A specialist maker of service robots sells through dealers to restaurants and shops. Its customers lack staff to carry dishes and goods, and want to sell advertising on the way. They need an indoor delivery robot with three load levels, a portrait advertising screen in front, and a cat's head whose face is a touch display. It drives itself among guests, chairs and children, and returns to its dock. Staff load it from behind and from both sides, and drinks get spilled on it. Dealers have ordinary hand tools, and must change a wheel or the battery on site with the body in place.

It must carry the maker's stock 27-inch panel (358 x 622 x 13 mm, 3.9 kg, VESA 200 x 300) and meet its existing dock, whose two rear contacts lie 124 and 148 mm above the floor.

| Need | Target or limit |
|---|---|
| Volume | 500 a year |
| Width, length, height | at most 480, 520, 1,550 mm |
| Empty mass | at most 60 kg |
| Payload | 10 kg on each level, anywhere on it |
| Room on each level | half-size gastronorm tray, 325 x 265 mm, with 180 mm clear above |
| Speed; stop on a dry floor | 1.2 m/s; within 0.8 m |
| Ramps; sills | 5 degrees; 5 mm |
| Aisle for turning round | 700 mm |
| Standing on a tilt, any direction | 10 degrees, empty and loaded |
| Running time | 5 h |
| Contact in front at foot height | stops the drive at 50 N or less |
| Emergency stop | ISO 13850 |
| Abuse, without damage | 100 N push on the head; 200 N kick in front; 200 N slap on the stop |
| Enclosure | IP20 |

---

**1. Forces to drive and to stop**

I allow 50 kg empty, so 80 kg loaded. On the ramp the drive needs 80 × 9.81 × sin 5° = 68 N, plus 16 N of rolling drag at 2 %: 84 N. Stopping from 1.2 m/s in 0.6 m takes 1.2 m/s², or 96 N.

**2. Turning round between tables**

Two driven wheels stand on the middle line, with a castor near each corner. The robot turns on the spot, and its farthest point, a tray's rear corner, sweeps a circle 592 mm across. With the driven wheels 150 mm further back, the screen's front corners would sweep √(182² + 364²) = 407 mm, a circle of 814 mm, which is too wide for the aisle.

**3. Grip at the foot of a ramp**

Six rigid wheels would fail. With the front castors 127 mm up the slope and the rear ones 166 mm behind the axle, the driven wheels would hang 127 × tan 5° × 166 / 293 = 6.3 mm in the air. So the body stands on four rigid castors, and only the driven wheels are sprung, 8 mm down and 12 mm up.

- Four coil springs of 2.8 N/mm, squeezed by 15 mm, give 168 N. With 46 N of unsprung weight, the tyres press with about 215 N.
- An emergency stop needs a friction of 96 / 215 = 0.45.
- At the ramp's foot the tyres keep 4 × 2.8 × 8.7 + 46 = 143 N. The front castors bear about 360 N there, so as the tyres start to climb the pull is (360 + 143) × tan 5° + 16 = 60 N, a friction of 0.42.
- Each carrier slides on two hardened 12 mm rods in long ball bushes. These take the wheel's 39 mm overhang: 108 N × 0.039 m = 4.2 N m.

**4. Motors beside a wide battery**

The ramp asks 84 N × 0.07 m / 2 = 2.9 N m of each wheel. A 5.5-inch hub motor gives 5 N m rated and 13 N m peak with no gearing. An inline geared motor would have to fit the 42 mm between tyre and battery.

The 25.6 V, 20 Ah pack lies low, with its middle 59 mm behind the axle, against the weight of screen and head. It slides out to the rear on two aluminium skids.

**5. A scanner that sees all round**

A lidar on the roof would miss chair legs, and one in the nose would be blind behind. I split the body into a base and an upper box, 35 mm apart, and put the lidar in that slot. Eight stainless posts join the tiers. They and the cable column shade parts of the view; the column takes about 18 degrees straight behind.

**6. Trays open on three sides**

Four corner posts would be stiffer, but would stand in the way of loading. The screen needs a support in front anyway, so one mast carries screen, head and both trays; the box's top is the third level. The mast is steel tube, 80 x 40 x 1.5 mm, leaning back 5 degrees.

I size it at a 30 mm cable port near the foot, and leave out the two gussets that stiffen it there. Both trays loaded at their far rims, with a 100 N push on the head, give 2 × 98 N × 0.40 m + 100 N × 0.98 m = 176 N m. Over the remaining 3,600 mm³ that is 49 MPa, and with a threefold peak at the port's edge at most 147 MPa, against 235 for the steel.

Each tray is a 3 mm aluminium plate in a 20 mm rim, on a folded steel arm. The smaller upper one is 402 mm wide inside and 323 mm deep behind the mast, which takes the gastronorm tray.

**7. A touch at the feet**

The bumper floats on four sleeves in slots of the chassis pan. Its guide is 85 mm long, which makes it less likely to jam under an off-centre push. At rest it holds two switches closed; they open within 1.3 mm, and a broken wire also reads as a touch. The two springs then push with about 19 N. After 8 mm the bumper lands on the pan, so no switch takes a kick.

Within 0.3 m of anything the robot creeps at 0.1 m/s. It then stops in 0.1² / (2 × 1.2) = 4.2 mm, of the 6.7 mm left. The other 2.5 mm give switch, control board and driver only 25 ms to react. That has to be measured; if they take longer, the creep must be slower.

**8. A stop button that people find**

It stands between the ears, red in a yellow dish with room for finger and thumb to twist it free. Two normally closed contacts each drop one relay. The driver brakes for 1 s, and the relays cut its motor supply after 1.25 s. A folded steel frame in the head takes the slap, so that the plastic shells need not.

**9. Spills and cables**

The trays' mats hug the mast, and a foam gasket seals the hatch over the electronics. What still enters the mast drains into the open slot. The harness rises through the column and the mast, whose open grommets have 24 mm bores for made-up plugs. Ties keep it off the battery, and the leads to the service panel have slack loops.

**10. Making 500 a year**

- Pan, brackets, arms and head frame: laser-cut and folded S235, which changes without new tools. Every hole needs a flat to lie in.
- Box, mast and foot: S235, welded, then powder coated.
- Base shell, bumper and head shells: moulded ABS, 2.5 to 3 mm thick. Forming from sheet would not give their bosses, feet and inner flanges. The base's walls lean by 2.3 degrees for release.
- Rims: one 6063-T6 extrusion cut to six lengths, and one moulded corner used twelve times.
- Axle carriers: milled 6061-T6, from below in one set-up, so that bush seats and axle slot stay square.
- Mats and seals: die-cut foam.
- Bought: hub motors, castors, ball bushes, battery, driver, computers, sensors, displays, switches.

**11. Assembly and service**

1. Rods, carriers, springs, castors and pillars go on the pan, then power board, driver and switches.
2. The top plate, with the loom's ties looped through it, is drawn down on the springs; the rods are tightened last.
3. Base shell, bumper, wheels with the covers under their plugs, lidar, battery and service panel follow.
4. The box, with its mast, is bolted to the posts. Deck, computers and hatch go on.
5. Trays, head and screen come last.

A wheel comes out downward after six screws: two hold the cover under its plug, which is reached through the pan, and four hold the axle's cap. The robot must be raised by some 120 mm for this; a stand and safe lifting points for it still have to be designed. The battery needs four panel screws and two keeper screws.

**12. Check against the brief**

The model doesn't yet have the changes asked for below; they hold up its release.

- Size: met as modelled, 428 x 465 x 1,393 mm; to be checked again with the wider stance.
- Mass: 50 kg by estimate, as modelled. Ballast, brakes and the wider stance may add 10 kg at most; whether that is enough has to be worked out, and the robot weighed.
- Payload: the mast holds it at the far rims; trays and arms are to be tested there and at the side rims, where the load twists them.
- Room: met; the least height is 206 mm, under the lower tray's arm, and the narrowest level, the deck, is 358 mm wide inside.
- Speed: 1.2 m/s, to be tested. Stop: 0.6 m by calculation, to be tested. On wet tile (friction 0.3) it slides 0.9 m. With 10 kg more, the dry stop needs a friction of 90 × 1.2 / 215 = 0.50, and the wet slide grows to 1.0 m; the distance at which it brakes for people must allow for that.
- Ramp: torque met; grip to be tested. Wet ramps are excluded: 0.3 × 215 = 65 N is less than the slope's 68 N. Spills will wet one anyway, so its routes may only cross ramps whose covering still grips when wet, which is to be tested on each.
- Sill: to be tested, with a run-up at 0.3 m/s. From standing, the front castors would need about 0.75 × 285 = 214 N, more than the tyres can pull, so a robot that halts at a sill must back off for a new run-up; its control has to provide for that.
- Aisle: met as modelled, 592 mm. The wider stance is still to be checked: with square corners, a base of 480 x 520 mm would sweep √(480² + 520²) = 708 mm.
- Tilt: missed at the worst place. Empty and tilted forward, the rear castors unload at an estimated 7.3 degrees, though it topples only at 12; an emergency stop amounts to atan(1.2 / 9.81) = 7.0 degrees, so that margin is thin. With centred loads I estimate 10.4 degrees or more; loads at a side rim give less. With the castors swivelled for reversing, I estimate 8.3 with the lower tray alone loaded at its far rim, and only about 4 with both trays so loaded and the deck empty, which rules out backing down a ramp like that. The castors must stand farther out, with ballast low in the base; both have to be worked out for the worst loading, along with more downward travel for the driven wheels, and cost turning room and grip.
- Running time: to be tested. Computers, displays and sensors take 58 W, about 320 Wh in 5 h with converter losses. That leaves 38 W for driving, control board, driver logic, relays, lamps and loudspeakers.
- Front contact: met by calculation in the middle and at a creep, at about 19 N, if the drive reacts within 25 ms; corners, and contact at full speed, are to be tested. At 1.2 m/s it rolls on for 0.6 m against 6.7 mm of bumper, so it must slow down near people, to a speed found by measuring the touch.
- Emergency stop: to be assessed. At 1,363 mm it suits standing people better than seated ones, which the lower head must mend.
- Abuse: missed at the head. The mast bears the push, but 100 N × 1.26 m = 126 N m can topple an empty robot, whose weight resists with about 50 × 9.81 × 0.17 = 83 N m. Even at 60 kg, each tipping line would have to lie 126 / (60 × 9.81) = 0.21 m from the centre of mass, but within 480 mm of width the swivelling castors leave at most 0.24 − 0.07 = 0.17 m. So the stance must be wider, and the head must come down until a push meets it no higher than 60 × 9.81 × 0.17 / 100 = 1.0 m; whether screen and upper tray leave room for that must still be checked. Head frame, bumper and button are to be tested.
- IP20: missed from below. The holes for the motor plugs, 44 x 76 mm, would admit a finger, so a 2 mm steel plate closes each. The gaps between pan, wheels and shell still admit one; they need removable covers too, whose shape has to be worked out round the sprung wheels, the castors and the bumper.
- Spills: not shown. The box's rear vents need a drip hood; then drinks are to be poured on each level as a test.
- Panel: met; the frame is 360 x 624 mm inside, and its bars are drilled for VESA 200 x 300.
- Dock: met in height, with strips at 124 and 148 mm; contact is to be tried on the dock itself.
- Volume: suited to these processes; not costed.

Weak until these changes are made:

- A push of some 40 N on the face may lift the front castors of an empty robot, by estimate; the wider stance and the lower head must keep it from falling.
- There is no friction brake, so that a stopped robot can be pushed aside; on a ramp it then creeps. Each drive wheel needs a spring-closed brake with a hand release, whose current comes off the same 38 W; room for it must still be found, as only 4 mm lie between hub and carrier.
- Beyond 123 mm from the middle, the screen's lower corners lead the bumper, and only lidar and cameras guard them. A soft contact strip round them must stop the drive as the bumper does.

design.py (build123d, millimetres) builds the pieces and their assembly, and ends with product, the parts list, where each made piece names the folder of its shop programs. Its other words: bodies: what moves as one, the first standing still; joins: how the copies of a body hold; joints: a tree, each at 0 in the pose drawn; holds_by: the pair that keeps a setting, or hand, or load; stops: copies that meet at the end of a range; followers: pushed along until they touch; rolls: how it runs on the floor; springs: their two ends; cables: drawn only; order: each copy with the way it comes from, and how far; show: about six seconds of the product at work; along: threaded on before the wire is fixed; in_place: wound, tied or threaded where it sits; carries: the load of its use; yearly: how many are made in a year; spec: the ratings, loads, sizes and flows of such a product; drives: what moves each axis; tools: tool points with their payload. Part 1 of 4:

FILE: design.py
"""Indoor delivery robot: two hub motors, three load levels, a 27-inch advertising screen and a cat's head. Its front is -y."""
import functools
import math
from bisect import bisect
from itertools import accumulate

from build123d import *


grid = lambda dx, dy, x=0, y=0: [(x + sx * dx / 2, y + sy * dy / 2) for sy in (-1, 1) for sx in (-1, 1)]

# ---- Base shell, bumper and sensor bay
BASE_W, BASE_L, BASE_R, BASE_REAR_R = 370, 398, 58, 50  # in plan, at its top
SKIRT_Z, BASE_TOP, BASE_WALL, BASE_DRAFT, BASE_EDGE = 28, 191, 3, 2.3, 4
FENDER_OUT, FENDER_END, FENDER_R = 6.5, 200, 62  # the swelling over each drive wheel, and where it runs out behind
FENDER_FRONT, FENDER_TOP, FENDER_ARCH, FENDER_LEAN, FENDER_BAND = -63, 146, 44, 4, 17
BUMPER_Z, BUMPER_TOP, BUMPER_END, BUMPER_END_R = 26, 98, -123, 27
BUMPER_HALF, BUMPER_NOSE, BUMPER_BOW, BUMPER_R = 192, -222, 700, 60  # at its top; the bowed nose leads the screen by 11, and by 3 when pushed right in
BUMPER_WALL, BUMPER_SHELF, BUMPER_GAP = 2.5, 28, 1.5
NOSE_BOSS, TAIL_BOSS, BUMPER_ARM = (40, -197), (134, -112), 14  # two arms run back to the tail bosses, and make its guide 85 long
NOSE_BOSSES, TAIL_BOSSES = [[(s * x, y) for s in (-1, 1)] for x, y in (NOSE_BOSS, TAIL_BOSS)]
BUMPER_TRAVEL, BUMPER_PLAY, BUMPER_RIB, SLEEVE_D, SLEEVE_L = 8, 0.3, 1.6, 8, 16  # it floats on four sleeves in slots of the pan
BUMPER_SWAY = 1.5  # the nose's slots are wider, so that a push on one corner can turn it
NOSE_DROP = 1  # the nose's sleeves hang lower, so that a low push does not pinch the pan between their washers and the gliders
BRACE_T, BRACE_Z, BRACE_KNEES = 1.2, 78, [(43, -222), (66, -195), (92, -218), (114, -188), (138, -209)]  # a zigzag rib under the shelf carries the nose's twist out to each arm
SPRING_D, SPRING_WIRE, SPRING_COILS, SPRING_FREE, SPRING_FITTED = 9, 0.9, 8, 29, 24  # 8 N each at rest, 20 N pushed in
SPRING_X, SPRING_SEAT, SPRING_NOTCH, SPRING_TONGUE = 80, -214.5, 14, (5, 15)
# At rest each tail sleeve holds a switch pressed. A push moves it away: the switch opens within 1.3, and never takes the blow.
# Each switch's plate is slid until it clicks on a 0.5 shim in the sleeve's slot, and is then screwed tight from below.
FEELER_HELD, FEELER_TIP, FEELER_SET = 8.6, 6, 3  # where the sleeve bears, behind and beside the switch's middle; the setting range each way
FEELER_X, FEELER_Y = TAIL_BOSS[0] - FEELER_TIP, TAIL_BOSS[1] - SLEEVE_D / 2 - FEELER_HELD
FEELER_PLATE, FEELER_CLAMPS = (20, 5, 2.5), (-17, -32)  # the plate's width, margin and thickness; its screws, from the switch's
BAY_HALF, BAY_FOOT, BAY_Z, BAY_R = 140, 134, 109, 25  # the notch that the sensor surround fills
BAY_FRONT, BAY_DEPTH, BAY_WALL = -201, 8, 2.5
BAY_FLANGE, BAY_FLANGE_LEAN = -185, 3  # the shell's wall turns in round the notch, to this y at its foot, and stiffens the band over the bumper
BAY_SCREWS, BAY_WELL, BAY_RIM, BAY_LIP = [(-129, 182), (129, 182)], 7, 3, 1.5  # its screws lie in wells; width and depth of its rim
POCKET_W, POCKET_H, POCKET_DEPTH, EYE_W, EYE_H, EYE_Z = 156, 20, 4, 84, 13, 128
BROW_HALF, BROW_FOOT, BROW_Z, BROW_R, BROW_WALL = 124, 121, 138, 16, 2
BROW_PINS = [(-90, 158), (90, 158)]
STRIP_H, STRIP_W, STRIP_T, STRIP_ARC, STRIP_TAIL = 8.5, 6, 1.2, 66, 8
LIDAR_Y, LIDAR_D, LIDAR_FOOT, LIDAR_H, LIDAR_PCD = -102, 66, 76, 31, 48
LIDAR_PLATE_T = 1.5
LIDAR_PLATE_SCREWS = [(s * x, y) for s in (-1, 1) for x, y in ((72, -118), (100, -160))]
DRIVER_WAY = 8  # holes in the box's floor over these screws
COLUMN_Y, COLUMN_W, COLUMN_L, COLUMN_R, COLUMN_WALL = 154, 78, 56, 14, 2.5
DUCT_W, DUCT_L = 56, 30  # the cable way through the column
POST_D, POST_HOLE = 15, 4
POSTS = [(sx * x, sy * y) for sy in (-1, 1) for sx in (-1, 1) for x, y in ((134, 121), (119, 136))]
REAR_W, REAR_T, REAR_LAP, REAR_GAP_W, REAR_GAP_Z = 254, 2.5, 22, 220, 181  # service panel and the battery's opening behind it
REAR_STEP_W, REAR_STEP_Z = 243, 154  # lower down the opening is wider, for the switch and the socket
REAR_FEET, REAR_TOP_SCREWS = [(-80, 184), (80, 184)], [(-118, 165), (118, 165)]  # x and y under the shell; x and z on the panel
REAR_SCREW_X, REAR_SCREW_Z = 50, 42
CONTACT_L, CONTACT_H, CONTACT_T, CONTACT_PITCH, CONTACT_ZS = 100, 13, 5, 80, (124, 148)  # charging strips
CONTACT_WINDOW, TERMINAL_X = (44, 10), 15  # the lug lies on the strip itself, in a window of the panel
SWITCH_AT, INLET_AT = (108, 135), (-108, 135)  # x and z of the power switch and of the hand charger's socket, which are wired beside the battery

# ---- Chassis
PAN_T, PAN_Z, PAN_HALF, PAN_L, LEDGE_Z, LEDGE_END = 4, 30, 140, 164, 70, 188
PAN_TOP, LEDGE_TOP = PAN_Z + PAN_T, LEDGE_Z + PAN_T
WHEEL_NOTCH, HAND_HOLE, TAIL_HALF = 24, (60, 104, 52), 74  # half the axle's way out; x, x and y of the hole for a hand at the motor's plug
PLUG_COVER_T, PLUG_COVER_LAP = 2, 6  # a plate under the pan closes both; it laps them by this, and by twice as much at its screws
SKIRT_SCREWS = [(-112, 43, 0), (104, 36, FENDER_OUT)]  # y, z, and how far the wall stands out there
TAB_W = 18
TOP_Z, TOP_T, TOP_W, TOP_FRONT, TOP_REAR = 179, 4, 352, -178, 192
PILLAR_THREAD, POST_THREAD, DECK_PILLAR_THREAD, CAP_THREAD = (6, 15), (6, 12), (4, 10), (5, 12)  # size and depth
PILLAR_D, PILLARS = 14, [(s * 152, y) for y in (-150, 143) for s in (-1, 1)]  # one beside each castor
CASTORS = [(-85, -150), (85, -150), (-110, 143), (110, 143)]
BATTERY, BATTERY_Y, BATTERY_PLAY = (200, 230, 80), 59, 0.5  # 512 Wh in 3.7 l; its middle lies behind the axle, against the weight of screen and head
SKID, SKID_X, SKID_SCREW_YS, SKID_THREAD = (15, 12), 45, (100, 150), (4, 10)
CUSHION, CUSHION_GAP, CUSHION_RISE = (100, 20, 3), 2, 23  # soft foam on each keeper, squeezed only once the rear keeper is screwed on
SKID_L, BATTERY_Z, KEEPER = BATTERY[1] + 2 * CUSHION_GAP, LEDGE_TOP + SKID[1], (120, 42, 3)
STRAP_T, STRAP_W, STRAP_H, STRAP_Y, STRAP_SCREW_X = 2, 20, SKID[1] + BATTERY[2] + BATTERY_PLAY, 97, 88
DRIVER, DRIVER_Y, DRIVER_HOLES, DRIVER_FLANGE = (108, 84, 30), 28, (96, 70), 5
DRIVER_SOCKET, DRIVER_SOCKET_Z, DRIVER_SOCKETS = (20, 8, 10), 19, {"logic": -16, "supply": 30}  # on its front face
POWER_BOARD, POWER_Y, POWER_HOLES = (200, 100), -123, [(x, y) for y in (-40, 26) for x in (-95, 0, 95)]  # its fuses are reached through the sensor bay
MOTOR_LEAD_X = 88
CAMERA, CAMERA_Y, CAMERA_PITCH, CAMERA_FOOT_PITCH = (90, 25, 25), -184, 45, 50
BRACKET_T, BOARD_T, BOARD_CORNER = 2, 1.6, 2

# ---- Drive wheels and their suspension. The body stands on four rigid castors. Each drive wheel's carrier slides on two upright rods, and
# springs keep 215 N on the two tyres, whatever the load, slope or braking. The foot or crest of a 5-degree ramp moves them 6.3.
# It runs at 1.2 m/s on the level, speeds up at 0.5 m/s2, and keeps to 0.3 m/s astern and on ramps and 5 mm sills, which its map marks
# (the inertial sensor tells a slope too). An emergency stop takes 1 s from either speed: loaded, that needs a friction of 0.45, downhill too.
WHEEL_D, WHEEL_W, WHEEL_X, HUB_D = 140, 42, 163, 122
AXLE_D, AXLE_FLATS = 15, 13
AXLE_Z = WHEEL_D / 2
CARRIER_W, CARRIER_L, CARRIER_X, CARRIER_Z, CARRIER_TOP = 28, 104, 124, 48, 108
CAP_L, CAP_T, CAP_HOLES, CAP_SQUEEZE = 42, 10, (14, 28), 0.5
CAP_RECESS, CAP_SEAT = CAP_L + 2, AXLE_Z - AXLE_FLATS / 2 + CAP_SQUEEZE
ROD_D, ROD_PITCH, ROD_WAY, BUSH_D, BUSH_L = 12, 76, 13, 21, 57  # rods h6 and seats H7 for ball bushes LM12LUU, whose two rows of balls take the wheel's overhang (2 N m each)
RODS = grid(2 * CARRIER_X, ROD_PITCH)
COIL_D, COIL_WIRE, COIL_TURNS, COIL_FREE, COIL_FITTED = 18, 2, 14, 86, TOP_Z - CARRIER_TOP  # the wheels' springs: 2.8 N/mm and 42 N each
BUFFER_D, BUFFER_T, RISE = 22, 6, 12  # rubber rings end the travel both ways
DROOP = CARRIER_Z - PAN_TOP - BUFFER_T
STOP_POST_D, STOP_POST_L = 20, COIL_FITTED - BUFFER_T - RISE

# ---- Upper box, deck and trays
BOX_W, BOX_L, BOX_Z, BOX_WALL, FLOOR_T = 382, 422, 226, 1.5, 4
FLOOR_TOP = BOX_Z + FLOOR_T
DECK_Z, LOWER_Z, UPPER_Z = 378, 657, 950  # undersides
TRAY_W, TRAY_REAR, LOWER_FRONT, UPPER_FRONT = 426, 240, -162, -136
RIM_R, RIM_W, RIM_H, RIM_WALL, RIM_FLOOR, PLATE_T, MAT_T = 60, 12, 20, 1.8, 3, 3, 8
TONGUE_L, TONGUE_WALL, TONGUE_PLAY, CORNER_DRAFT, RAIL_SCREW_END, RAIL_SCREW_IN = 8, 1.4, 0.15, 0.6, 25, 7
LAMP_Y, LAMP_L, LAMP_H, LAMP_Z, LAMP_PLAY, LAMP_BOARD = 52, 30, 12, 11, 0.1, (22, 8)
ARM_T, ARM_END, ARM_FIN_END, ARM_TIP, ARM_ROOT, ARM_BOLTS = 2.5, 142, 60, 12, 62, (20, 52)
DECK_PILLAR_D, DECK_PILLARS = 12, grid(304, 352)
HATCH = [(160, -120, 12), (160, 130, 12), (108, 180, 10)]  # half outline of the deck's opening, which the hatch laps
GASKET_W, GASKET_T, GASKET_GAP, GASKET_HUG = 16, 3, 2, 0.2  # closed-cell foam, the gap that it is squeezed to, and its grip on the mast
HATCH_SCREWS = [(s * x, y) for x, y in ((48, -168), (70, -128), (168, -100), (168, 10), (168, 120), (55, 188)) for s in (-1, 1)]
HATCH_Z, HATCH_NUT_D, FINGER = PLATE_T + GASKET_GAP, 7.1, 20
DECK_MAT_T = MAT_T - HATCH_Z
LAMP_DROP_X, LAMP_DROP_D, ARM_GAP = 52, 5, 10  # the lamp leads' way out of the front rails and into the arm
SPEAKER, SPEAKERS, SPEAKER_PITCH = (80, 44, 22), [(-107, -66), (107, -66)], 90
EARTH_AT = (136, 100)
NAV, NAV_AT, NAV_HOLES = (120, 104, 44), (-88, 50), (132, 80)
PLAYER, PLAYER_AT, PLAYER_HOLES = (130, 96), (88, 16), (122, 88)
CONTROL_BOARD, CONTROL_AT, CONTROL_HOLES = (80, 60), (72, 112), (72, 52)
DOCK_EYE, DOCK_EYE_Y, DOCK_EYE_PITCH, DOCK_EYE_NECK = (44, 14, 14), 193, 32, 8  # it hangs in the slot behind the column, and looks astern

# ---- Mast and screen; s runs up the mast from its foot
MAST_Y, MAST_LEAN, MAST_W, MAST_D, MAST_WALL, MAST_R, MAST_L = -199, 5, 80, 40, 1.5, 3, 1032  # all but its lean
FOOT_T, FOOT_HALF, FOOT_FRONT, FOOT_REAR, FOOT_BOLTS = 4, 56, -206, -36, [(s * x, y) for x, y in ((66, -186), (24, -52)) for s in (-1, 1)]
GUSSET_T, GUSSET_H, GUSSET_L = 3, 120, 140
MAST_PORTS, SCREEN_PORT_S, LAMP_PORT_S, HEAD_PORT_S = (55, 100), 400, 688, 985  # each passes a made-up lead's plug
DRAIN_AT, DRAIN_D, DRAIN_BORE, DRAIN_NOSE = (0, MAST_Y + MAST_D / 2), 12, 9, 2  # the mast drains through its foot and the box's floor
PORT_SEAL = (40, 56, 8)  # bore, outside and thickness of the foam ring between the mast and the screen's back
SCREEN_W, SCREEN_H, SCREEN_T, SCREEN_R, SCREEN_S = 364, 628, 24, 4, 480
BEZEL, BEZEL_T, FRAME_WALL, FRAME_LEDGE, FRAME_LEDGE_T, BACK_T, PANEL_T = 5, 1.5, 2, 14, 4, 2, 13
PANEL_Z = SCREEN_T - BEZEL_T - 0.4 - PANEL_T  # the lip stands clear of the glass
BACK_SCREW_IN, BACK_SCREW_X, BACK_SCREW_S = 8.5, (-110, 110), (-260, 0, 260)
VESA, BAR, BAR_BOLT_X = (200, 300), (230, 50, 5), 26  # VESA 200 x 300

# ---- Head, in the frame of its face: x across, v up the face, depth behind it
FACE_AT, FACE_TILT = (0, -161.5, 1230.5), 10
LENS_HALF, LENS_HIGH, LENS_FULL, LENS_T = 131.5, 114.5, 2.35, 2
HEAD_WALL, HEAD_BACK, HEAD_BACK_R, NECK_BACK_R, SEAM_BACK, NECK_S, HEAD_DRAFT = 2.5, 37, 26, 8, 6.5, 775, 1.2
# Outlines from the face back: half width, height above, depth below, fullness above, and depth behind the face
FACE_RINGS = [(134, 117, 117, 2.35, 0), (140, 126, 123, 2.55, 0), (141, 132, 124, 2.85, 13)]
SEAM_RING, PAST = (142, 134, 126, 2.85), 6  # the lofts run so far past the seam
SIDE_STEPS = (0.55, 0.38, 0.26, 0.18, 0.1, 0)  # shares of the way from the seam to the face
HEAD_ANGLES = (0, 12, 24, 36, 48, 60, 72, 84, 96, 108, 118, 127, 135)  # from the crown
# Lines that run from the chin's rim, at these angles, down the throat to the seam: x, v and height over the seam
NECK_LINES = {
    142: [(84, -107, 36), (85, -108, 25), (85, -108, 17), (85, -108, 12), (85, -108, 7), (85, -108, 0)],
    148: [(71, -115, 36), (72, -117, 25), (72, -118, 17), (72, -119, 12), (72, -119, 7), (72, -119, 0)],
    154: [(57, -124, 37), (59, -129, 25), (60, -132, 18), (60, -133, 13), (60, -134, 8), (60, -134, 0)],
    159: [(45, -129, 37), (48, -142, 23), (49, -149, 17), (50, -152, 13), (51, -153, 9), (51, -153, 0)],
    164: [(35, -131, 37), (37, -152, 19), (38, -167, 12), (39, -173, 10), (47, -176, 10), (47, -176, 0)],
    168: [(26, -131, 37), (28, -154, 18), (29, -178, 10), (35, -200, 10), (46, -204, 10), (46, -204, 0)],
    172: [(17, -131, 37), (19, -154, 18), (20, -180, 10), (34, -232, 10), (46, -238, 10), (46, -238, 0)],
    176: [(9, -131, 37), (10, -154, 18), (10, -180, 10), (28, -254, 10), (46, -270, 10), (46, -270, 0)],
    180: [(0, -131, 37), (0, -154, 18), (0, -180, 10), (0, -256, 10), (0, -270, 10), (0, -270, 0)],
}
EAR_AT, EAR_DEPTH, EAR_SPLAY, EAR_WALL, EAR_SCREW, EAR_PLAY, EAR_SLOT_FLOOR = (82, 112), 24, 22, 1.7, -16, 0.08, -9
EAR_TAB = 30
EAR_ROWS = [(-6, -40, 37, 10), (4, -38, 35, 9.7), (14, -36, 32.5, 9.4), (23, -33.5, 29, 7.9), (32, -30, 25, 6.2), (42, -25, 18, 4.8), (50, -20, 11, 3.8), (56, -15, 4, 3.1), (58, -9, -3, 2.4)]  # height, from, to, thickness
CHIN_V, CHIN_DEPTH, CHIN_DOWN, CHIN_W, CHIN_H, CHIN_T, CHIN_PLAY, CHIN_SLOT_DEPTH = -128.5, 24, 60, 80, 14, 2, 0.1, 6
STOP_DEPTH, STOP_TOP = 44.5, 142
WELL, WELL_TOP, WELL_WALL, WELL_PLAY = (68, 38), 131.5, 1.5, 0.3  # room for finger and thumb beside the stop button
DISPLAY, DISPLAY_V, DISPLAY_WINDOW, DISPLAY_SOCKET = (228, 143, 4.5), 2, (218, 137), -9.5  # 10.1-inch panel
ANTENNA, ANTENNA_X, ANTENNA_S = (50, 14, 1), 50, 1072  # stuck into the rear shell, above the mast's end
PAD, PAD_X, PAD_GAP = (30, 100, 10), 55, 7
HEAD_BOSSES = [(sx * 122, sy * 34) for sy in (-1, 1) for sx in (-1, 1)]
HEAD_POSTS = [(sx * 88, sy * 44) for sy in (-1, 1) for sx in (-1, 1)]
HEAD_BOLTS, STAY_BOLTS, NECK_SCREW_S = [(-26, 850), (26, 850)], [(-26, 1014), (26, 1014)], 800  # x and s on the mast
STAY_W, STAY_V, STAY_SCREWS = 70, 33, [(-26, 46), (26, 46)]
CHIN_CAMERA, CHIN_CAMERA_PITCH, CHIN_CAMERA_BACK = (66, 14, 12), 50, 19

# ---- Where the plugs stand on the boards
POWER_PLUGS = {
    "battery": (-80, -27), "driver": (80, -27), "switch": (-86, 42), "navigation": (-64, 42), "player": (-51, 42), "driver logic": (-38, 42), "control": (-16, 42),
    "stop": (24, 42), "strips": (62, 42), "charger": (80, 42), "right feeler": (-95, -14), "left feeler": (95, -14),
}
MAIN_FUSE, MAIN_FUSE_PEG = (-58, -29), 2.4
POWER_POLES, CHARGE_POLES = 7.2, 5  # between the pins of an XT60 and an XT30
CONTROL_PLUGS = {"supply": (-14, 24), "dock": (20, 24), "driver": (34, 6), "battery": (34, -8), "serial": (-20, -23), "left lamp": (18, -23), "right lamp": (6, -23)}
LAMP_PAD_X = 9

# ---- Cable ties, each through two holes: four bundles hang under the top plate, and three lie against the mast's walls
TIE_W, TIE_T, TIE_HEAD, TIE_HOLE = 3.6, 1.2, (6.4, 6.2, 4.6), 4.8
LOOM_TIE, MAST_TIE, WIRE_TIE = (15, 5, TOP_T), (9, 5, MAST_WALL), (5, 2, MAST_WALL)  # width and height of the bundle, and the wall that it is tied to
LOOM_XS, LOOM_YS = {"battery": -78, "supplies": -17, "signals": 9, "charging": 80}, (-35, 35, 105)
FRONT_TIE_S, SIDE_TIE_S, TOP_TIE_S = 280, 880, 1020

# ---- Holes
CLEAR = {3: 3.4, 4: 4.5, 5: 5.5, 6: 6.6}  # ISO 273, medium
PITCH = {2: 0.4, 3: 0.5, 4: 0.7, 5: 0.8, 6: 1}
PILOT = {2.9: 2.3, 3.5: 2.8}  # for thread-forming screws
SINK_HOLE = {3: 3.4, 4: 4.8, 5: 5.5}
SINK = 2.24  # countersink over thread, ISO 10642
CLINCH = {3: (4.2, 6.3, 1.5), 4: (5.4, 7.9, 2), 6: (8.7, 11, 4)}  # self-clinching nuts: hole, body and its height
RIVET_NUT = {4: (6, 6.9, 10.5, 4.5), 5: (7, 7.9, 12.5, 5.5), 6: (9, 9.9, 14.5, 6.5)}  # reduced head: hole, head, length, length of thread
NUT_HEAD = {4: 0.5, 5: 0.6, 6: 0.6}  # how far a rivet nut holds its piece off the mast
STANDOFF_D, STANDOFF_L = 4.2, 14  # self-clinching, from the sheet's far face

UP, DOWN, FLIP = (Align.CENTER, Align.CENTER, Align.MIN), (Align.CENTER, Align.CENTER, Align.MAX), Rot(180, 0, 0)
tan = lambda degrees: math.tan(math.radians(degrees))
sin = lambda degrees: math.sin(math.radians(degrees))
cos = lambda degrees: math.cos(math.radians(degrees))
flare = lambda z: (BASE_TOP - z) * tan(BASE_DRAFT)  # how far the base's walls stand out at that height
mast_front = lambda z: MAST_Y + (z - FLOOR_TOP - FOOT_T) * tan(MAST_LEAN)
mast_back = lambda z: mast_front(z) + MAST_D / cos(MAST_LEAN)

# Frames with z toward the front (toward the rear on the service panel) and y up
MAST = Location((0, MAST_Y, FLOOR_TOP + FOOT_T), (90 - MAST_LEAN, 0, 0))
SCREEN = MAST * Pos(0, SCREEN_S, NUT_HEAD[5] + BAR[2])
FACE = Location(FACE_AT, (90 - FACE_TILT, 0, 0))
BAY = Location((0, BAY_FRONT, 0), (90, 0, 0))
REAR = Plane((0, BASE_L / 2 + flare(0), 0), (-1, 0, 0), (0, cos(BASE_DRAFT), sin(BASE_DRAFT))).location
# and, within the face's frame
MAST_IN_FACE = FACE.inverse() * MAST
SEAM = Plane(MAST_IN_FACE * Pos(0, 0, -SEAM_BACK))
CHIN = Location((0, CHIN_V, -CHIN_DEPTH), (CHIN_DOWN, 0, 0))
STOP = Location((0, STOP_TOP, -STOP_DEPTH), (-90, 0, 0))
ear_place = lambda side: Location((side * EAR_AT[0], EAR_AT[1], -EAR_DEPTH), (0, 0, -side * EAR_SPLAY))
seam_z = lambda v: SEAM.origin.Z + (v - SEAM.origin.Y) * tan(FACE_TILT - MAST_LEAN)
FACE_FLOOR = LENS_T + HEAD_WALL
FRAME_DEPTH = FACE_FLOOR + DISPLAY[2] + PAD_GAP


# ---- Shared features

def rounded(corners):
    """A polygon of (x, y) or (x, y, radius) corners."""
    with BuildSketch(mode=Mode.PRIVATE) as sketch:
        with BuildLine():
            Polyline([c[:2] for c in corners], close=True)
        make_face()
        for x, y, radius in (c for c in corners if len(c) == 3 and c[2]):
            fillet(sketch.vertices().sort_by_distance((x, y, 0))[0], radius)
    face = sketch.face()
    return face if face.normal_at().Z > 0 else -face


def both_sides(half):
    """The corners of the right half, followed by their mirror images."""
    return half + [(-c[0], *c[1:]) for c in reversed(half)]


def folded(path, t, r=None):
    """Section of sheet that lies to the left of the path, bent at its corners to the inside radius r."""
    r, path = r or t, [Vector(p) for p in path]
    ways = [(b - a).normalized() for a, b in zip(path, path[1:])]
    right, left = [], []
    for p, a, b in zip(path, [ways[0], *ways], [*ways, ways[-1]]):
        turn, q = a.cross(b).Z, p + Vector(-a.Y - b.Y, a.X + b.X) * (t / (1 + a.dot(b)))
        radii = (0, 0) if abs(turn) < 1e-6 else (r + t, r) if turn > 0 else (r, r + t)
        right.append((p.X, p.Y, radii[0]))
        left.append((q.X, q.Y, radii[1]))
    return rounded(right + left[::-1])


def holes(points, d, plane=Plane.XY, depth=None):
    """Holes at points of the plane: through all, or so deep below it."""
    with Locations(*[plane.location * Pos(*p) for p in points]):
        Cylinder(d / 2, depth or 2000, align=DOWN if depth else (Align.CENTER,) * 3, mode=Mode.SUBTRACT)


def above(points, z, frame=Location()):
    return [frame * Pos(x, y, z) for x, y in points]


def below(points, z, frame=Location()):
    return [at * FLIP for at in above(points, z, frame)]


def pair(pitch, y=0):
    return [(s * pitch / 2, y) for s in (-1, 1)]


def sunk_holes(places, thread):
    with Locations(*places):
        CounterSinkHole(SINK_HOLE[thread] / 2, SINK * thread / 2, counter_sink_angle=90)


def screw_bosses(points, z, height, screw, depth):
    """Drafted bosses that hang from z, cored for thread-forming screws."""
    with Locations(*[(x, y, z - height) for x, y in points]):
        Cone(screw, screw + height * tan(0.7), height + 0.5, align=UP)
        Cone(PILOT[screw] / 2, PILOT[screw] / 2 - depth * tan(0.55), depth, align=UP, mode=Mode.SUBTRACT)


def between(*faces):
    return Solid.make_loft([f.outer_wire() for f in faces], ruled=True)


def plan(width, length, radius, z, y=0, rear_radius=None):
    return Pos(0, y, z) * rounded(both_sides([(width / 2, -length / 2, radius), (width / 2, length / 2, rear_radius or radius)]))


def drafted(face, height, draft):
    """The face drawn out along z (down, if height is negative), narrowing by the draft."""
    return Solid.extrude_taper(face if height > 0 else -face, (0, 0, height), draft)


def round_topped(solid, radius):
    return solid.fillet(radius, solid.edges().group_by(Axis.Z)[-1])


def tapped_end(z, way, thread, depth):
    """A blind thread on the z axis, from the face at z (way 1: the upper face), with its drill's hole and a lead-in."""
    core = thread - PITCH[thread]
    bottom = depth + 4 * PITCH[thread]
    profile = [(0, 0), (thread / 2 + 0.3, 0), (thread / 2, 0.3), (thread / 2, depth), (core / 2, depth), (core / 2, bottom), (0, bottom + 0.3 * core)]
    return Solid.revolve(Plane.XZ * rounded([(r, z - way * h) for r, h in profile]), 360, Axis.Z)


# ---- Covers of the base

def base_block(inset=0, out=0, length=BASE_L, rear_radius=BASE_REAR_R, z=SKIRT_Z):
    grow = flare(z) - inset
    return drafted(plan(BASE_W + 2 * (out + grow), length + 2 * grow, BASE_R + grow, z, 0, rear_radius + grow), BASE_TOP - inset - z, BASE_DRAFT)


def fender(inset, z):
    """The swelling over the wheel on +x: an arch with sloping sides, which runs out round the rear corner."""
    def arch(grow, out):
        foot = FENDER_FRONT - grow - SKIRT_Z * tan(FENDER_LEAN)
        face = rounded([(foot, 0), (FENDER_END + 50, 0), (FENDER_END + 50, FENDER_TOP + grow), (foot + (FENDER_TOP + grow) * tan(FENDER_LEAN), FENDER_TOP + grow, FENDER_ARCH + grow)])
        return Plane((BASE_W / 2 + flare(0) + out - inset, 0, 0), (0, 1, 0), (cos(BASE_DRAFT), 0, sin(BASE_DRAFT))) * face
    slope = between(arch(2 * FENDER_BAND, -FENDER_OUT), arch(-FENDER_BAND / 2, 1.5 * FENDER_OUT))
    return slope & base_block(inset, FENDER_OUT, 2 * FENDER_END - 2 * flare(SKIRT_Z), FENDER_R - flare(SKIRT_Z), z)


@functools.cache
def base_body(inset=0):
    """The base's outside, or with inset the room in it."""
    z = SKIRT_Z - bool(inset)
    right = fender(inset, z)
    with BuildPart() as body:
        add(base_block(inset, z=z))
        if inset:  # the flange round the sensor bay, rounded at its root
            add(bay_recess(inset), mode=Mode.SUBTRACT)
            fillet(body.edges(Select.NEW).filter_by_position(Axis.Y, BAY_FRONT, BAY_FLANGE - 5), inset / 4)
        fillet(body.edges().group_by(Axis.Z)[-1].sort_by(Axis.Y)[-1], BASE_EDGE - inset)  # from the rear, on round the top
        add([right, right.mirror(Plane.YZ)])
    return body.part


def bumper_side(grow):
    """All that lies before and below the bumper's top and rear ends."""
    end, top = BUMPER_END + grow, BUMPER_TOP + grow
    face = rounded([(-260, 0), (end + BUMPER_Z * tan(1), 0), (end - (top - BUMPER_Z) * tan(1), top, BUMPER_END_R + grow), (-260, top)])
    return Solid.extrude(Plane.YZ.offset(-250) * face, (500, 0, 0))


def bay_outline(inset, top=BASE_TOP + LIDAR_PLATE_T):
    half = BAY_FOOT + (BAY_HALF - BAY_FOOT) * (top - BAY_Z) / (BASE_TOP - BAY_Z)
    return rounded(both_sides([(BAY_FOOT - inset, BAY_Z + inset, BAY_R - inset), (half - inset, top)]))


def bay_recess(grow=0):
    """The notch for the sensor surround, as far in as its flange reaches."""
    way = Solid.extrude(BAY * Pos(0, 0, 10) * bay_outline(-0.3 - grow, BASE_TOP + 5), (0, 50, 0))
    return way.split(Plane((0, BAY_FLANGE, BAY_Z), z_dir=(0, -cos(BAY_FLANGE_LEAN), sin(BAY_FLANGE_LEAN))))


def rear_gap():
    wide, narrow = REAR_STEP_W / 2, REAR_GAP_W / 2
    face = rounded(both_sides([(wide + REAR_STEP_Z * tan(1), 0), (wide, REAR_STEP_Z, 5), (narrow + (REAR_GAP_Z - REAR_STEP_Z) * tan(1), REAR_STEP_Z, 4), (narrow, REAR_GAP_Z, 10)]))
    return Solid.extrude(Plane.XZ.offset(-BASE_L / 2 + 10) * face, (0, 30, 0))


def shell_pins():
    """The holes that narrow downward: for the screws in the feet, and the cable way."""
    seat = TOP_Z + TOP_T
    screws = [Solid.make_cone(CLEAR[3] / 2, CLEAR[3] / 2 + 0.1, BASE_TOP - seat, Plane((x, y, seat))) for x, y in LIDAR_PLATE_SCREWS]
    return [*screws, drafted(plan(DUCT_W, DUCT_L, 10, BASE_TOP, COLUMN_Y), TOP_Z - 1.5 - BASE_TOP, 1)]


def make_base_shell(drilled=True):
    """Without drilled, it is the moulding before the holes for the skirt's screws and the panel's inserts."""
    under, seat = BASE_TOP - BASE_WALL, TOP_Z + TOP_T
    with BuildPart() as shell:
        add(base_body())
        add(base_body(BASE_WALL), mode=Mode.SUBTRACT)
        with Locations(*above(LIDAR_PLATE_SCREWS, seat)):  # feet on the top plate
            Cone(3.6, 3.7, under - seat + 0.5, align=UP)
        with Locations(*above(REAR_FEET, seat)):
            Cone(1.5, 1.6, under - seat + 0.5, align=UP)
        add(drafted(plan(DUCT_W + 4, DUCT_L + 4, 12, under + 0.5, COLUMN_Y), TOP_Z - 2 - under, 1))  # collar that lines the cable way
        add(drafted(plan(2 * (BAY_FOOT - BAY_R), BASE_WALL, 0, BAY_Z, BAY_FLANGE - BASE_WALL / 2), BUMPER_TOP + BUMPER_GAP - BAY_Z, BAY_FLANGE_LEAN))  # a lip under the flange makes the band a channel
        fillet(shell.edges().sort_by_distance((0, BAY_FLANGE - BASE_WALL, BAY_Z - BASE_WALL))[0], BASE_WALL / 2)
        add(shell_pins(), mode=Mode.SUBTRACT)
        holes(POSTS, POST_D + 1.5)
        holes([(0, LIDAR_Y)], LIDAR_PCD + 12)
        add([bay_recess(), bumper_side(BUMPER_GAP), rear_gap()], mode=Mode.SUBTRACT)
        if drilled:
            with Locations(*skirt_screws()):
                Cylinder(CLEAR[3] / 2, 3 * BASE_WALL, mode=Mode.SUBTRACT)
            holes(REAR_TOP_SCREWS, INSERT_D, Plane(REAR).offset(1), BASE_WALL + 2)
    return shell.part


def skirt_screws():
    return [Plane((s * (BASE_W / 2 + flare(z) + out), y, z), (0, 1, 0), (s * cos(BASE_DRAFT), 0, sin(BASE_DRAFT))).location for y, z, out in SKIRT_SCREWS for s in (-1, 1)]


def bumper_block(inset, z):
    grow = flare(z) - flare(BUMPER_TOP) - inset
    with BuildSketch(mode=Mode.PRIVATE) as outline:
        with Locations(Location((0, BUMPER_NOSE + BUMPER_BOW), 90)):
            Circle(BUMPER_BOW + grow)
        Rectangle(2 * (BUMPER_HALF + grow), 600, align=(Align.CENTER, Align.MAX), mode=Mode.INTERSECT)
        fillet(outline.vertices().group_by(Axis.Y)[0], BUMPER_R + grow)
    return drafted(Pos(0, 0, z) * outline.face(), BUMPER_TOP + 5 - z, BASE_DRAFT)


def bumper_rooms():
    """They leave a shelf that runs in under the shell, and two bare cheeks that slide back over it."""
    inside, cheeks = bumper_block(BUMPER_WALL, BUMPER_Z - 1), Plane.XZ.offset(BUMPER_END_R - BUMPER_END + BUMPER_TRAVEL / 2)
    under = inside.split(Plane.XY.offset(BUMPER_TOP - BUMPER_WALL), Keep.BOTTOM)
    return [under, inside.split(cheeks, Keep.BOTTOM), bumper_block(BUMPER_SHELF, BUMPER_Z - 1)]


def bumper_rib(x, width, front, rear, low, top=BUMPER_TOP - BUMPER_WALL + 0.5):
    """It hangs from the shelf, and has these sizes at its lower end."""
    return drafted(plan(width, rear - front, 0, low, (front + rear) / 2).moved(Pos(x, 0, 0)), top - low, -0.6)


def bumper_arm(side):
    """A channel that runs back to a tail boss: its outer flange glides on the pan, its inner one passes over the switch."""
    (x, y), half, t, seat = TAIL_BOSS, BUMPER_ARM / 2, BUMPER_RIB, LEDGE_Z - BUMPER_PLAY + SLEEVE_L
    web = bumper_rib(side * x, BUMPER_ARM + 3, BUMPER_NOSE, y + half, BUMPER_TOP - BUMPER_WALL, BUMPER_TOP)
    flanges = [bumper_rib(side * (x + k * half), t, BUMPER_NOSE, y + half - 1, low) for k, low in ((1, LEDGE_TOP), (-1, seat + 1))]
    return [web, *flanges, bumper_rib(side * x, BUMPER_ARM, y - t / 2, y + t / 2, seat + 2)]


def make_bumper():
    block, under = bumper_block(0, BUMPER_Z), BUMPER_TOP - BUMPER_WALL
    seat, nose, t, (x, y) = LEDGE_Z - BUMPER_PLAY + SLEEVE_L, BUMPER_NOSE - 5, BUMPER_RIB, NOSE_BOSS
    brace = drafted(Pos(0, 0, BRACE_Z) * folded(BRACE_KNEES, BRACE_T), under + 0.5 - BRACE_Z, -0.6)
    ribs = [*bumper_arm(-1), *bumper_arm(1), brace, brace.mirror(Plane.YZ)]
    for s in (-1, 1):  # a glider under the nose's boss, and a seat for the spring
        ribs += [bumper_rib(s * x, t, nose, y, LEDGE_TOP), bumper_rib(s * x, 2.5 * SLEEVE_D, y - t / 2, y + t / 2, LEDGE_TOP)]
        ribs += [bumper_rib(s * SPRING_X + k * SPRING_D / 3, t, nose, SPRING_SEAT - 0.1, LEDGE_Z - 4) for k in (-1, 1)]
    outside, rooms, into_wall = block & bumper_side(0), bumper_rooms(), bumper_block(1, BUMPER_Z)
    with BuildPart() as bumper:
        add(outside)
        for room in rooms:
            add(room, mode=Mode.SUBTRACT)
        add([rib & into_wall for rib in ribs])
        for bosses, z in ((TAIL_BOSSES, seat), (NOSE_BOSSES, seat - NOSE_DROP)):
            with Locations(*above(bosses, z)):  # the sleeves stand in these recesses
                Cone(SLEEVE_D / 2 + 0.3, SLEEVE_D / 2 + 0.1, SLEEVE_L, align=DOWN, mode=Mode.SUBTRACT)
            screw_bosses(bosses, under, under - z, 3.5, under - z + 0.5)
    return bumper.part


def pocket_outline(grow, z):
    return plan(POCKET_W + 2 * grow, POCKET_H + 2 * grow, 6 + grow, z, EYE_Z)


def funnel_floor(grow, z, top):
    """The flat that the brow stands on."""
    return Pos(0, 0, z) * rounded(both_sides([(BROW_FOOT + grow, BROW_Z - grow, BROW_R + grow), (BROW_HALF + grow, top)]))


def screw_wells(grow, top):
    low = -BAY_DEPTH - grow
    return [Solid.make_cone(BAY_WELL / 2 + 0.6 * grow, BAY_WELL / 2 + 0.6 * grow + (top - low) * tan(2), top - low, Plane((x, z, low))) for x, z in BAY_SCREWS]


def surround_rooms():
    """The funnel that slopes in from the rim to the brow, and the camera's pocket and the screws' wells in its slopes."""
    top = BASE_TOP + LIDAR_PLATE_T
    return [between(bay_outline(BAY_RIM, top + 1), funnel_floor(0.5, -BAY_DEPTH, top + 0.5)), between(pocket_outline(3, 0), pocket_outline(-1, -BAY_DEPTH - POCKET_DEPTH)), *screw_wells(0, 0)]


def make_sensor_surround():
    back, top = -BAY_DEPTH - BAY_WALL, BASE_TOP + LIDAR_PLATE_T
    lip = Pos(0, 0, -BAY_LIP) * bay_outline(0.2, top - 0.05)
    with BuildPart() as surround:
        add([between(bay_outline(0), lip), between(lip, funnel_floor(1, back, top - 0.2))])
        add([between(pocket_outline(4.5, -BAY_WALL), pocket_outline(0.5, back - POCKET_DEPTH)), *screw_wells(BAY_WALL, -BAY_LIP)])
        for room in surround_rooms():
            add(room, mode=Mode.SUBTRACT)
        with BuildSketch():
            with Locations((0, EYE_Z)):
                SlotOverall(EYE_W, EYE_H)
        extrude(amount=-20, mode=Mode.SUBTRACT)
        holes(BAY_SCREWS, CLEAR[3])
        holes(BROW_PINS, 3.2)
    return surround.part


def brow_body(inset):
    top = BASE_TOP + LIDAR_PLATE_T - inset
    outline = Pos(0, 0, -BAY_DEPTH) * rounded(both_sides([(BROW_FOOT - inset, BROW_Z + inset, BROW_R - inset), (BROW_HALF - inset, top, 5 - inset)]))
    return round_topped(drafted(outline, BAY_DEPTH - inset, 3), 3 - inset)


def make_brow():
    with BuildPart() as brow:
        add(brow_body(0))
        add(brow_body(BROW_WALL), mode=Mode.SUBTRACT)
        with Locations(*[(x, z, -BAY_DEPTH - BAY_WALL) for x, z in BROW_PINS]):  # locating pins
            Cone(1.4, 1.5, BAY_DEPTH + BAY_WALL - BROW_WALL + 0.5, align=UP)
    return brow.part


def round_the_corner(section):
    section = Plane.XZ * section
    return Solid.revolve(section, STRIP_ARC, Axis((0, 0, 0), (0, 0, -1))).fuse(Solid.extrude(section, (0, STRIP_TAIL, 0)))


def strip_ends(shape):
    """Cut to the strip's length, with ends that slope back."""
    low = STRIP_T - STRIP_H
    return shape.split(Plane((0, STRIP_TAIL, low), z_dir=(0, -1, -tan(4)))).split(Plane((0, 0, low), z_dir=(sin(STRIP_ARC), cos(STRIP_ARC), -tan(4))))


def strip_room():
    """The base's edge under the strip."""
    low = STRIP_T - STRIP_H
    return strip_ends(round_the_corner(rounded([(BASE_R - STRIP_W - 1, low), (BASE_R - STRIP_W, 0), (BASE_R, 0, BASE_EDGE), (BASE_R + flare(BASE_TOP + low), low)])))


def make_left_corner_strip():
    """On +x, about the axis of the base's corner, with z = 0 on the base's top."""
    low = STRIP_T - STRIP_H
    section = folded([(BASE_R - STRIP_W, 0), (BASE_R, 0), (BASE_R + flare(BASE_TOP + low - 1), low - 1)], STRIP_T, BASE_EDGE)
    with BuildPart() as strip:
        add(strip_ends(round_the_corner(section)))
        split(bisect_by=Plane.XY.offset(low))
    return strip.part


def make_right_corner_strip():
    left = make_left_corner_strip()
    with BuildPart() as strip:
        add(left.mirror(Plane.YZ))
    return strip.part


def column_rooms():
    height, gap = BOX_Z - BASE_TOP - COLUMN_WALL, 2 * COLUMN_WALL
    return [round_topped(drafted(plan(COLUMN_W - gap, COLUMN_L - gap, COLUMN_R - COLUMN_WALL, 0), height, 1), 1), drafted(plan(DUCT_W, DUCT_L, 10, height), COLUMN_WALL + FLOOR_T + 1, 1)]


def make_cable_column():
    height = BOX_Z - BASE_TOP
    with BuildPart() as column:
        add(drafted(plan(COLUMN_W, COLUMN_L, COLUMN_R, 0), height, 1))
        add(drafted(plan(DUCT_W + 4, DUCT_L + 4, 12, height), FLOOR_T + 1, 1))  # collar in the box's floor
        add(column_rooms(), mode=Mode.SUBTRACT)
    return column.part


def make_lidar_plate():
    t, front, low = LIDAR_PLATE_T, BAY_FRONT + BAY_DEPTH + BAY_WALL, BAY_SCREWS[0][1] - 10
    with BuildPart() as plate:
        with BuildSketch(Plane.YZ):
            add(folded([(LIDAR_Y + 50, BASE_TOP + t), (front, BASE_TOP + t), (front, low)], t))
        extrude(amount=BAY_HALF, both=True)
        with BuildSketch(Plane.XZ):  # its lip narrows with the shell's notch
            add(rounded(both_sides([(BAY_HALF - 3, low - 1), (BAY_HALF, BASE_TOP + t + 1)])))
        extrude(amount=-BAY_FRONT, mode=Mode.INTERSECT)
        with BuildSketch(Plane.XY.offset(BAY_Z)):
            add(rounded(both_sides([(BAY_HALF - 1, front - 1), (BAY_HALF - 1, -162, 6), (100, -150, 10), (92, LIDAR_Y - 3, 8)])))
            with Locations((0, LIDAR_Y)):
                Circle(LIDAR_FOOT / 2 + 3)
        extrude(amount=100, mode=Mode.INTERSECT)
        holes(LIDAR_PLATE_SCREWS + lidar_screws(), CLEAR[3])
        holes([(0, LIDAR_Y)], 18)
        holes(BAY_SCREWS, CLINCH[3][0], Plane.XZ)
    return plate.part


def lidar_screws():
    return grid(LIDAR_PCD * cos(45), LIDAR_PCD * cos(45), 0, LIDAR_Y)


def make_service_panel():
    y = lambda z: BASE_L / 2 + flare(z)
    with BuildPart() as panel:
        with BuildSketch(Plane.YZ):
            add(folded([(BASE_L / 2 - REAR_LAP, BASE_TOP), (y(BASE_TOP), BASE_TOP), (y(SKIRT_Z), SKIRT_Z)], REAR_T, BASE_EDGE))
        extrude(amount=REAR_W / 2, both=True)
        with BuildSketch(Plane.XY.offset(BASE_TOP)):  # notch for the cable column
            add(plan(COLUMN_W + 2, COLUMN_L + 2, COLUMN_R + 1, 0, COLUMN_Y))
        extrude(amount=REAR_T, mode=Mode.SUBTRACT)
        outside = Plane(REAR).offset(REAR_T)
        with BuildSketch(outside):
            with Locations(*[(0, z) for z in CONTACT_ZS]):
                SlotOverall(*CONTACT_WINDOW)
        extrude(amount=-REAR_T, mode=Mode.SUBTRACT)
        holes(panel_screws(), CLEAR[3], outside)
        holes(contact_screws(), CLEAR[4], outside)
        holes([SWITCH_AT], ROCKER_HOLE, outside)
        holes([INLET_AT], INLET_D + 0.2, outside)
    return panel.part


def panel_screws():
    return pair(2 * REAR_SCREW_X, REAR_SCREW_Z) + REAR_TOP_SCREWS


def contact_screws():
    return [(s * CONTACT_PITCH / 2, z) for z in CONTACT_ZS for s in (-1, 1)]


@functools.cache
def make_charge_strip():
    with BuildPart() as strip:
        with BuildSketch():
            SlotOverall(CONTACT_L, CONTACT_H)
        extrude(amount=CONTACT_T)
        holes([*pair(CONTACT_PITCH), (TERMINAL_X, 0)], 4)
    return strip.part


# ---- Chassis

def castor_screws():
    return [p for x, y in CASTORS for p in grid(CASTOR_HOLES, CASTOR_HOLES, x, y)]


def strap_screws():
    return pair(2 * STRAP_SCREW_X, STRAP_Y)


def skid_screws():
    return [p for y in SKID_SCREW_YS for p in pair(2 * SKID_X, y)]


def power_standoffs():
    return [(x, POWER_Y + y) for x, y in POWER_HOLES]


def feeler_screws():
    return [(s * FEELER_X + x, FEELER_Y) for s in (-1, 1) for x, _ in pair(FEELER_PITCH)]


def feeler_clamps():
    return [(s * FEELER_X, FEELER_Y + y) for s in (-1, 1) for y in FEELER_CLAMPS]


def plug_cover_screws():
    inner, outer, far = HAND_HOLE
    return [(s * (inner + outer) / 2, y) for s in (-1, 1) for y in (-WHEEL_NOTCH - PLUG_COVER_LAP, far + PLUG_COVER_LAP)]


def loom_ties(z=TOP_Z):
    """The charging leads leave the top plate before the last row."""
    return above([(x, y) for name, x in LOOM_XS.items() for y in LOOM_YS if (name, y) != ("charging", LOOM_YS[-1])], z)


def tie_holes(places, tie):
    """Each place lies on the bundle's side of the wall, with z into the wall and y along the bundle."""
    width, _, wall = tie
    with Locations(*[at * Pos(x, y, wall) for at in places for x, y in pair(width + 3)]):
        Cylinder(TIE_HOLE / 2, wall, align=DOWN, mode=Mode.SUBTRACT)

def make_chassis_pan():
    """A trough for the motor driver and the guide rods, between two ledges for the castors. Its nose stops the bumper."""
    wall, (front, *_), (rear, *_) = PAN_L / 2, *SKIRT_SCREWS
    tail = lambda z: (BASE_L / 2 + flare(z) - PAN_T, z)
    ledge, arm, (inner, outer, far) = PILLARS[-1][0] + 8, TAB_W / 2, HAND_HOLE
    behind, spring_floor = CASTORS[-1][1] + CASTOR_PLATE / 2 + 4, SPRING_SEAT + SPRING_FITTED
    with BuildPart() as pan:
        with BuildSketch(Plane.YZ):
            add(folded([(BUMPER_NOSE, LEDGE_Z), (-wall, LEDGE_Z), (-wall, PAN_Z), (wall, PAN_Z), (wall, LEDGE_Z), tail(LEDGE_Z), tail(REAR_SCREW_Z - 9)], PAN_T))
        extrude(amount=BASE_W / 2, both=True)
        with BuildSketch():
            add(rounded(both_sides([
                (100, BUMPER_NOSE), (ledge, -LEDGE_END, 6), (ledge, front - arm, 2), (ledge + 5, front - arm), (ledge + 5, front + arm), (PAN_HALF + 8, front + arm, 4), (PAN_HALF, -wall - 10, 4),
                (PAN_HALF, -WHEEL_NOTCH), (inner, -WHEEL_NOTCH, 8), (inner, far, 8), (outer, far, 8), (outer, WHEEL_NOTCH, 4), (PAN_HALF, WHEEL_NOTCH),  # the axle and its cap come out downward
                (PAN_HALF, rear - arm - 3, 4), (ledge, rear - arm), (ledge + 5, rear - arm), (ledge + 5, rear + arm), (ledge, rear + arm, 2), (ledge, behind, 20), (TAIL_HALF, behind, 4), (TAIL_HALF, 220)])))
            with Locations((0, BUMPER_NOSE + BUMPER_BOW + BUMPER_TRAVEL)):  # the bumper lands on the whole of its nose
                Circle(BUMPER_BOW - BUMPER_WALL + flare(LEDGE_TOP) - flare(BUMPER_TOP), mode=Mode.INTERSECT)
            with Locations(*pair(2 * SPRING_X, spring_floor)):  # a notch with a tongue for each of the bumper's springs
                Rectangle(SPRING_NOTCH, SPRING_FITTED, align=(Align.CENTER, Align.MAX), mode=Mode.SUBTRACT)
                Rectangle(*SPRING_TONGUE, align=(Align.CENTER, Align.MAX))
            for (x, y), back, play in ((TAIL_BOSS, BUMPER_PLAY, BUMPER_PLAY), (NOSE_BOSS, 0, BUMPER_SWAY)):  # the tail sleeves rest on their slots' front ends
                with Locations(*pair(2 * x, y + back + BUMPER_TRAVEL / 2)):
                    SlotCenterToCenter(BUMPER_TRAVEL, SLEEVE_D + 2 * play, rotation=90, mode=Mode.SUBTRACT)
            with Locations(*feeler_clamps()):
                SlotCenterToCenter(2 * FEELER_SET, CLEAR[4], rotation=90, mode=Mode.SUBTRACT)
        extrude(amount=100, mode=Mode.INTERSECT)
        for y, z, out in SKIRT_SCREWS:  # tabs for the shell's skirt
            x = lambda height: BASE_W / 2 + flare(height) + out - BASE_WALL - PAN_T
            tab = Solid.extrude(Plane.XZ.offset(-y - arm) * folded([(ledge + 5, LEDGE_Z), (x(LEDGE_Z), LEDGE_Z), (x(z - 7), z - 7)], PAN_T), (0, -TAB_W, 0))
            add([tab, tab.mirror(Plane.YZ)])
        with Locations(*skirt_screws()):
            Cylinder(1.5, 2 * (BASE_WALL + PAN_T) + 2, mode=Mode.SUBTRACT)
        holes(pair(2 * REAR_SCREW_X, REAR_SCREW_Z), 3, Plane(REAR), PAN_T)
        holes(PILLARS + RODS, CLEAR[6])
        holes(castor_screws(), CLINCH[6][0])
        holes(skid_screws() + strap_screws(), CLEAR[4])
        holes(grid(*DRIVER_HOLES, 0, DRIVER_Y), CLEAR[3])
        holes(plug_cover_screws(), 3)
        holes(power_standoffs(), STANDOFF_D)
    return pan.part


@functools.cache
def make_switch_plate():
    """About the middle of the switch's screws."""
    width, margin, t = FEELER_PLATE
    with BuildPart() as plate:
        with BuildSketch():
            with Locations((0, FEELER_CLAMPS[-1] / 2)):
                RectangleRounded(width, 2 * margin - FEELER_CLAMPS[-1], 3)
        extrude(amount=t)
        holes(pair(FEELER_PITCH), 2)
        holes([(0, y) for y in FEELER_CLAMPS], 4)
    return plate.part


def camera_foot_screws():
    return [(s * CAMERA_FOOT_PITCH / 2, TOP_FRONT + 8) for s in (-1, 1)]


def make_top_plate():
    with BuildPart() as plate:
        with BuildSketch():
            with Locations((0, (TOP_FRONT + TOP_REAR) / 2)):
                RectangleRounded(TOP_W, TOP_REAR - TOP_FRONT, 50)
            with Locations((0, COLUMN_Y)):
                RectangleRounded(DUCT_W + 5, DUCT_L + 5, 12.5, mode=Mode.SUBTRACT)
        extrude(amount=TOP_T)
        holes(PILLARS + POSTS + RODS + pair(2 * CARRIER_X), CLEAR[6])
        tie_holes(loom_ties(0), LOOM_TIE)
        holes(camera_foot_screws(), CLEAR[4])
        holes(LIDAR_PLATE_SCREWS, 3)
        holes([(0, LIDAR_Y)], 30)
    return plate.part


def spacer(d, length, thread, depth):
    ends = [tapped_end(0, -1, thread, depth), tapped_end(length, 1, thread, depth)]
    with BuildPart() as bar:
        Cylinder(d / 2, length, align=UP)
        chamfer(bar.edges().filter_by(GeomType.CIRCLE), 0.5)
        add(ends, mode=Mode.SUBTRACT)
    return bar.part


@functools.cache
def make_pillar():
    return spacer(PILLAR_D, TOP_Z - LEDGE_TOP, *PILLAR_THREAD)


@functools.cache
def make_slot_post():
    length = BOX_Z - TOP_Z - TOP_T
    blank = spacer(POST_D, length, *POST_THREAD)
    with BuildPart() as post:
        add(blank)
        holes([(0, length / 2)], POST_HOLE, Plane.YZ)  # for a tommy bar
    return post.part


@functools.cache
def make_guide_rod():
    return spacer(ROD_D, TOP_Z - PAN_TOP, *PILLAR_THREAD)


@functools.cache
def make_stop_post():
    return spacer(STOP_POST_D, STOP_POST_L, *PILLAR_THREAD)


def tube(bore, outside, length):
    with BuildPart() as ring:
        with BuildSketch():
            Circle(outside / 2)
            Circle(bore / 2, mode=Mode.SUBTRACT)
        extrude(amount=length)
    return ring.part


@functools.cache
def make_spring():
    return tube(SPRING_D - 2 * SPRING_WIRE, SPRING_D, SPRING_FITTED)


@functools.cache
def make_wheel_spring():
    return tube(COIL_D - 2 * COIL_WIRE, COIL_D, COIL_FITTED)


@functools.cache
def make_buffer():
    return tube(ROD_WAY, BUFFER_D, BUFFER_T)


@functools.cache
def make_axle_carrier():
    """The axle's flat stands just proud of the cap's seat, so that the screws squeeze it. The bushes go in from below, up to a shoulder."""
    thread = tapped_end(CAP_SEAT, -1, *CAP_THREAD)
    with BuildPart() as carrier:
        with BuildSketch(Plane.YZ):
            with Locations((0, CARRIER_Z)):
                Rectangle(CARRIER_L, CARRIER_TOP - CARRIER_Z, align=(Align.CENTER, Align.MIN))
                Rectangle(CAP_RECESS, CAP_SEAT - CARRIER_Z, align=(Align.CENTER, Align.MIN), mode=Mode.SUBTRACT)
            with Locations((0, AXLE_Z)):
                Rectangle(AXLE_D + 0.1, AXLE_FLATS, mode=Mode.SUBTRACT)
        extrude(amount=CARRIER_W / 2, both=True)
        rods = [p[::-1] for p in pair(ROD_PITCH)]
        holes(rods, BUSH_D, Plane.XY.offset(CARRIER_Z + BUSH_L), BUSH_L)
        chamfer(carrier.edges().filter_by(GeomType.CIRCLE).group_by(Axis.Z)[0], 0.5)
        holes(rods, ROD_WAY)
        with Locations(*grid(*CAP_HOLES)):
            add(thread, mode=Mode.SUBTRACT)
    return carrier.part


@functools.cache
def make_axle_cap():
    with BuildPart() as cap:
        with BuildSketch():
            RectangleRounded(CARRIER_W, CAP_L, 3)
        extrude(amount=CAP_T)
        holes(grid(*CAP_HOLES), CLEAR[5])
    return cap.part


@functools.cache
def make_plug_cover():
    """It closes the pan's notch on +x; turned over, it fits the other one. It passes between the heads of the rod screws."""
    (inner, outer, far), lap = HAND_HOLE, PLUG_COVER_LAP
    left, step, side = inner - lap, outer + lap, WHEEL_NOTCH + lap
    with BuildPart() as cover:
        with BuildSketch():
            add(rounded([(left, -side - lap, 3), (step, -side - lap, 3), (step, -side), (PAN_HALF, -side, 3), (PAN_HALF, side, 3), (step, side), (step, far + 2 * lap, 3), (left, far + 2 * lap, 3)]))
        extrude(amount=PLUG_COVER_T)
        holes(plug_cover_screws()[2:], CLEAR[3])
    return cover.part


def make_battery_strap():
    """A loop that the battery slides through; its feet point inward."""
    half, foot = BATTERY[0] / 2 + BATTERY_PLAY, STRAP_SCREW_X - 8
    with BuildPart() as strap:
        with BuildSketch(Plane.XZ):
            add(folded([(-foot, STRAP_T), (-half, STRAP_T), (-half, STRAP_H), (half, STRAP_H), (half, STRAP_T), (foot, STRAP_T)], STRAP_T))
        extrude(amount=STRAP_W / 2, both=True)
        holes(pair(2 * STRAP_SCREW_X), CLINCH[4][0], Plane.XY.offset(STRAP_T), STRAP_T)
    return strap.part


@functools.cache
def make_battery_cushion():
    with BuildPart() as cushion:
        with BuildSketch():
            RectangleRounded(*CUSHION[:2], 3)
        extrude(amount=CUSHION[2])
    return cushion.part


@functools.cache
def make_battery_skid():
    """Along y, about the middle of its underside."""
    ends = [Location((0, 0, SKID[1] / 2), (-90, 0, 0)) * tapped_end(s * SKID_L / 2, s, *SKID_THREAD) for s in (-1, 1)]
    with BuildPart() as skid:
        Box(SKID[0], SKID_L, SKID[1], align=UP)
        holes([(0, y - BATTERY_Y) for y in SKID_SCREW_YS], SKID_THREAD[0])
        add(ends, mode=Mode.SUBTRACT)
    return skid.part


@functools.cache
def make_battery_keeper():
    """About the line of its screws; one closes each end of the skids."""
    w, h, t = KEEPER
    with BuildPart() as keeper:
        with BuildSketch():
            with Locations((0, (h - SKID[1]) / 2 + 0.3)):
                RectangleRounded(w, h, 4)
        extrude(amount=t)
        holes(pair(2 * SKID_X), CLEAR[4])
    return keeper.part


def make_camera_bracket():
    back = CAMERA_Y + CAMERA[1] + BRACKET_T
    with BuildPart() as bracket:
        with BuildSketch(Plane.YZ):
            add(folded([(back, EYE_Z - 12), (back, TOP_Z), (TOP_FRONT, TOP_Z)], BRACKET_T))
        extrude(amount=CAMERA_FOOT_PITCH / 2 + 9, both=True)
        holes(camera_foot_screws(), CLINCH[4][0])
        holes([(s * CAMERA_PITCH / 2, EYE_Z) for s in (-1, 1)], CLEAR[3], Plane.XZ)
        holes([(0, EYE_Z)], 14, Plane.XZ)
    return bracket.part


def board(size, screws=(), pegs=()):
    with BuildPart() as bare:
        with BuildSketch():
            RectangleRounded(*size, BOARD_CORNER)
        extrude(amount=BOARD_T)
        if screws:
            holes(screws, 3.2)
        if pegs:
            holes(pegs, MAIN_FUSE_PEG)
    return bare.part


def make_power_board():
    return board(POWER_BOARD, POWER_HOLES, [MAIN_FUSE])


def make_control_board():
    return board(CONTROL_BOARD, grid(*CONTROL_HOLES))


@functools.cache
def make_lamp_board():
    return board(LAMP_BOARD)


# ---- Upper box

def speaker_screws():
    return [(x + s * SPEAKER_PITCH / 2, y) for x, y in SPEAKERS for s in (-1, 1)]
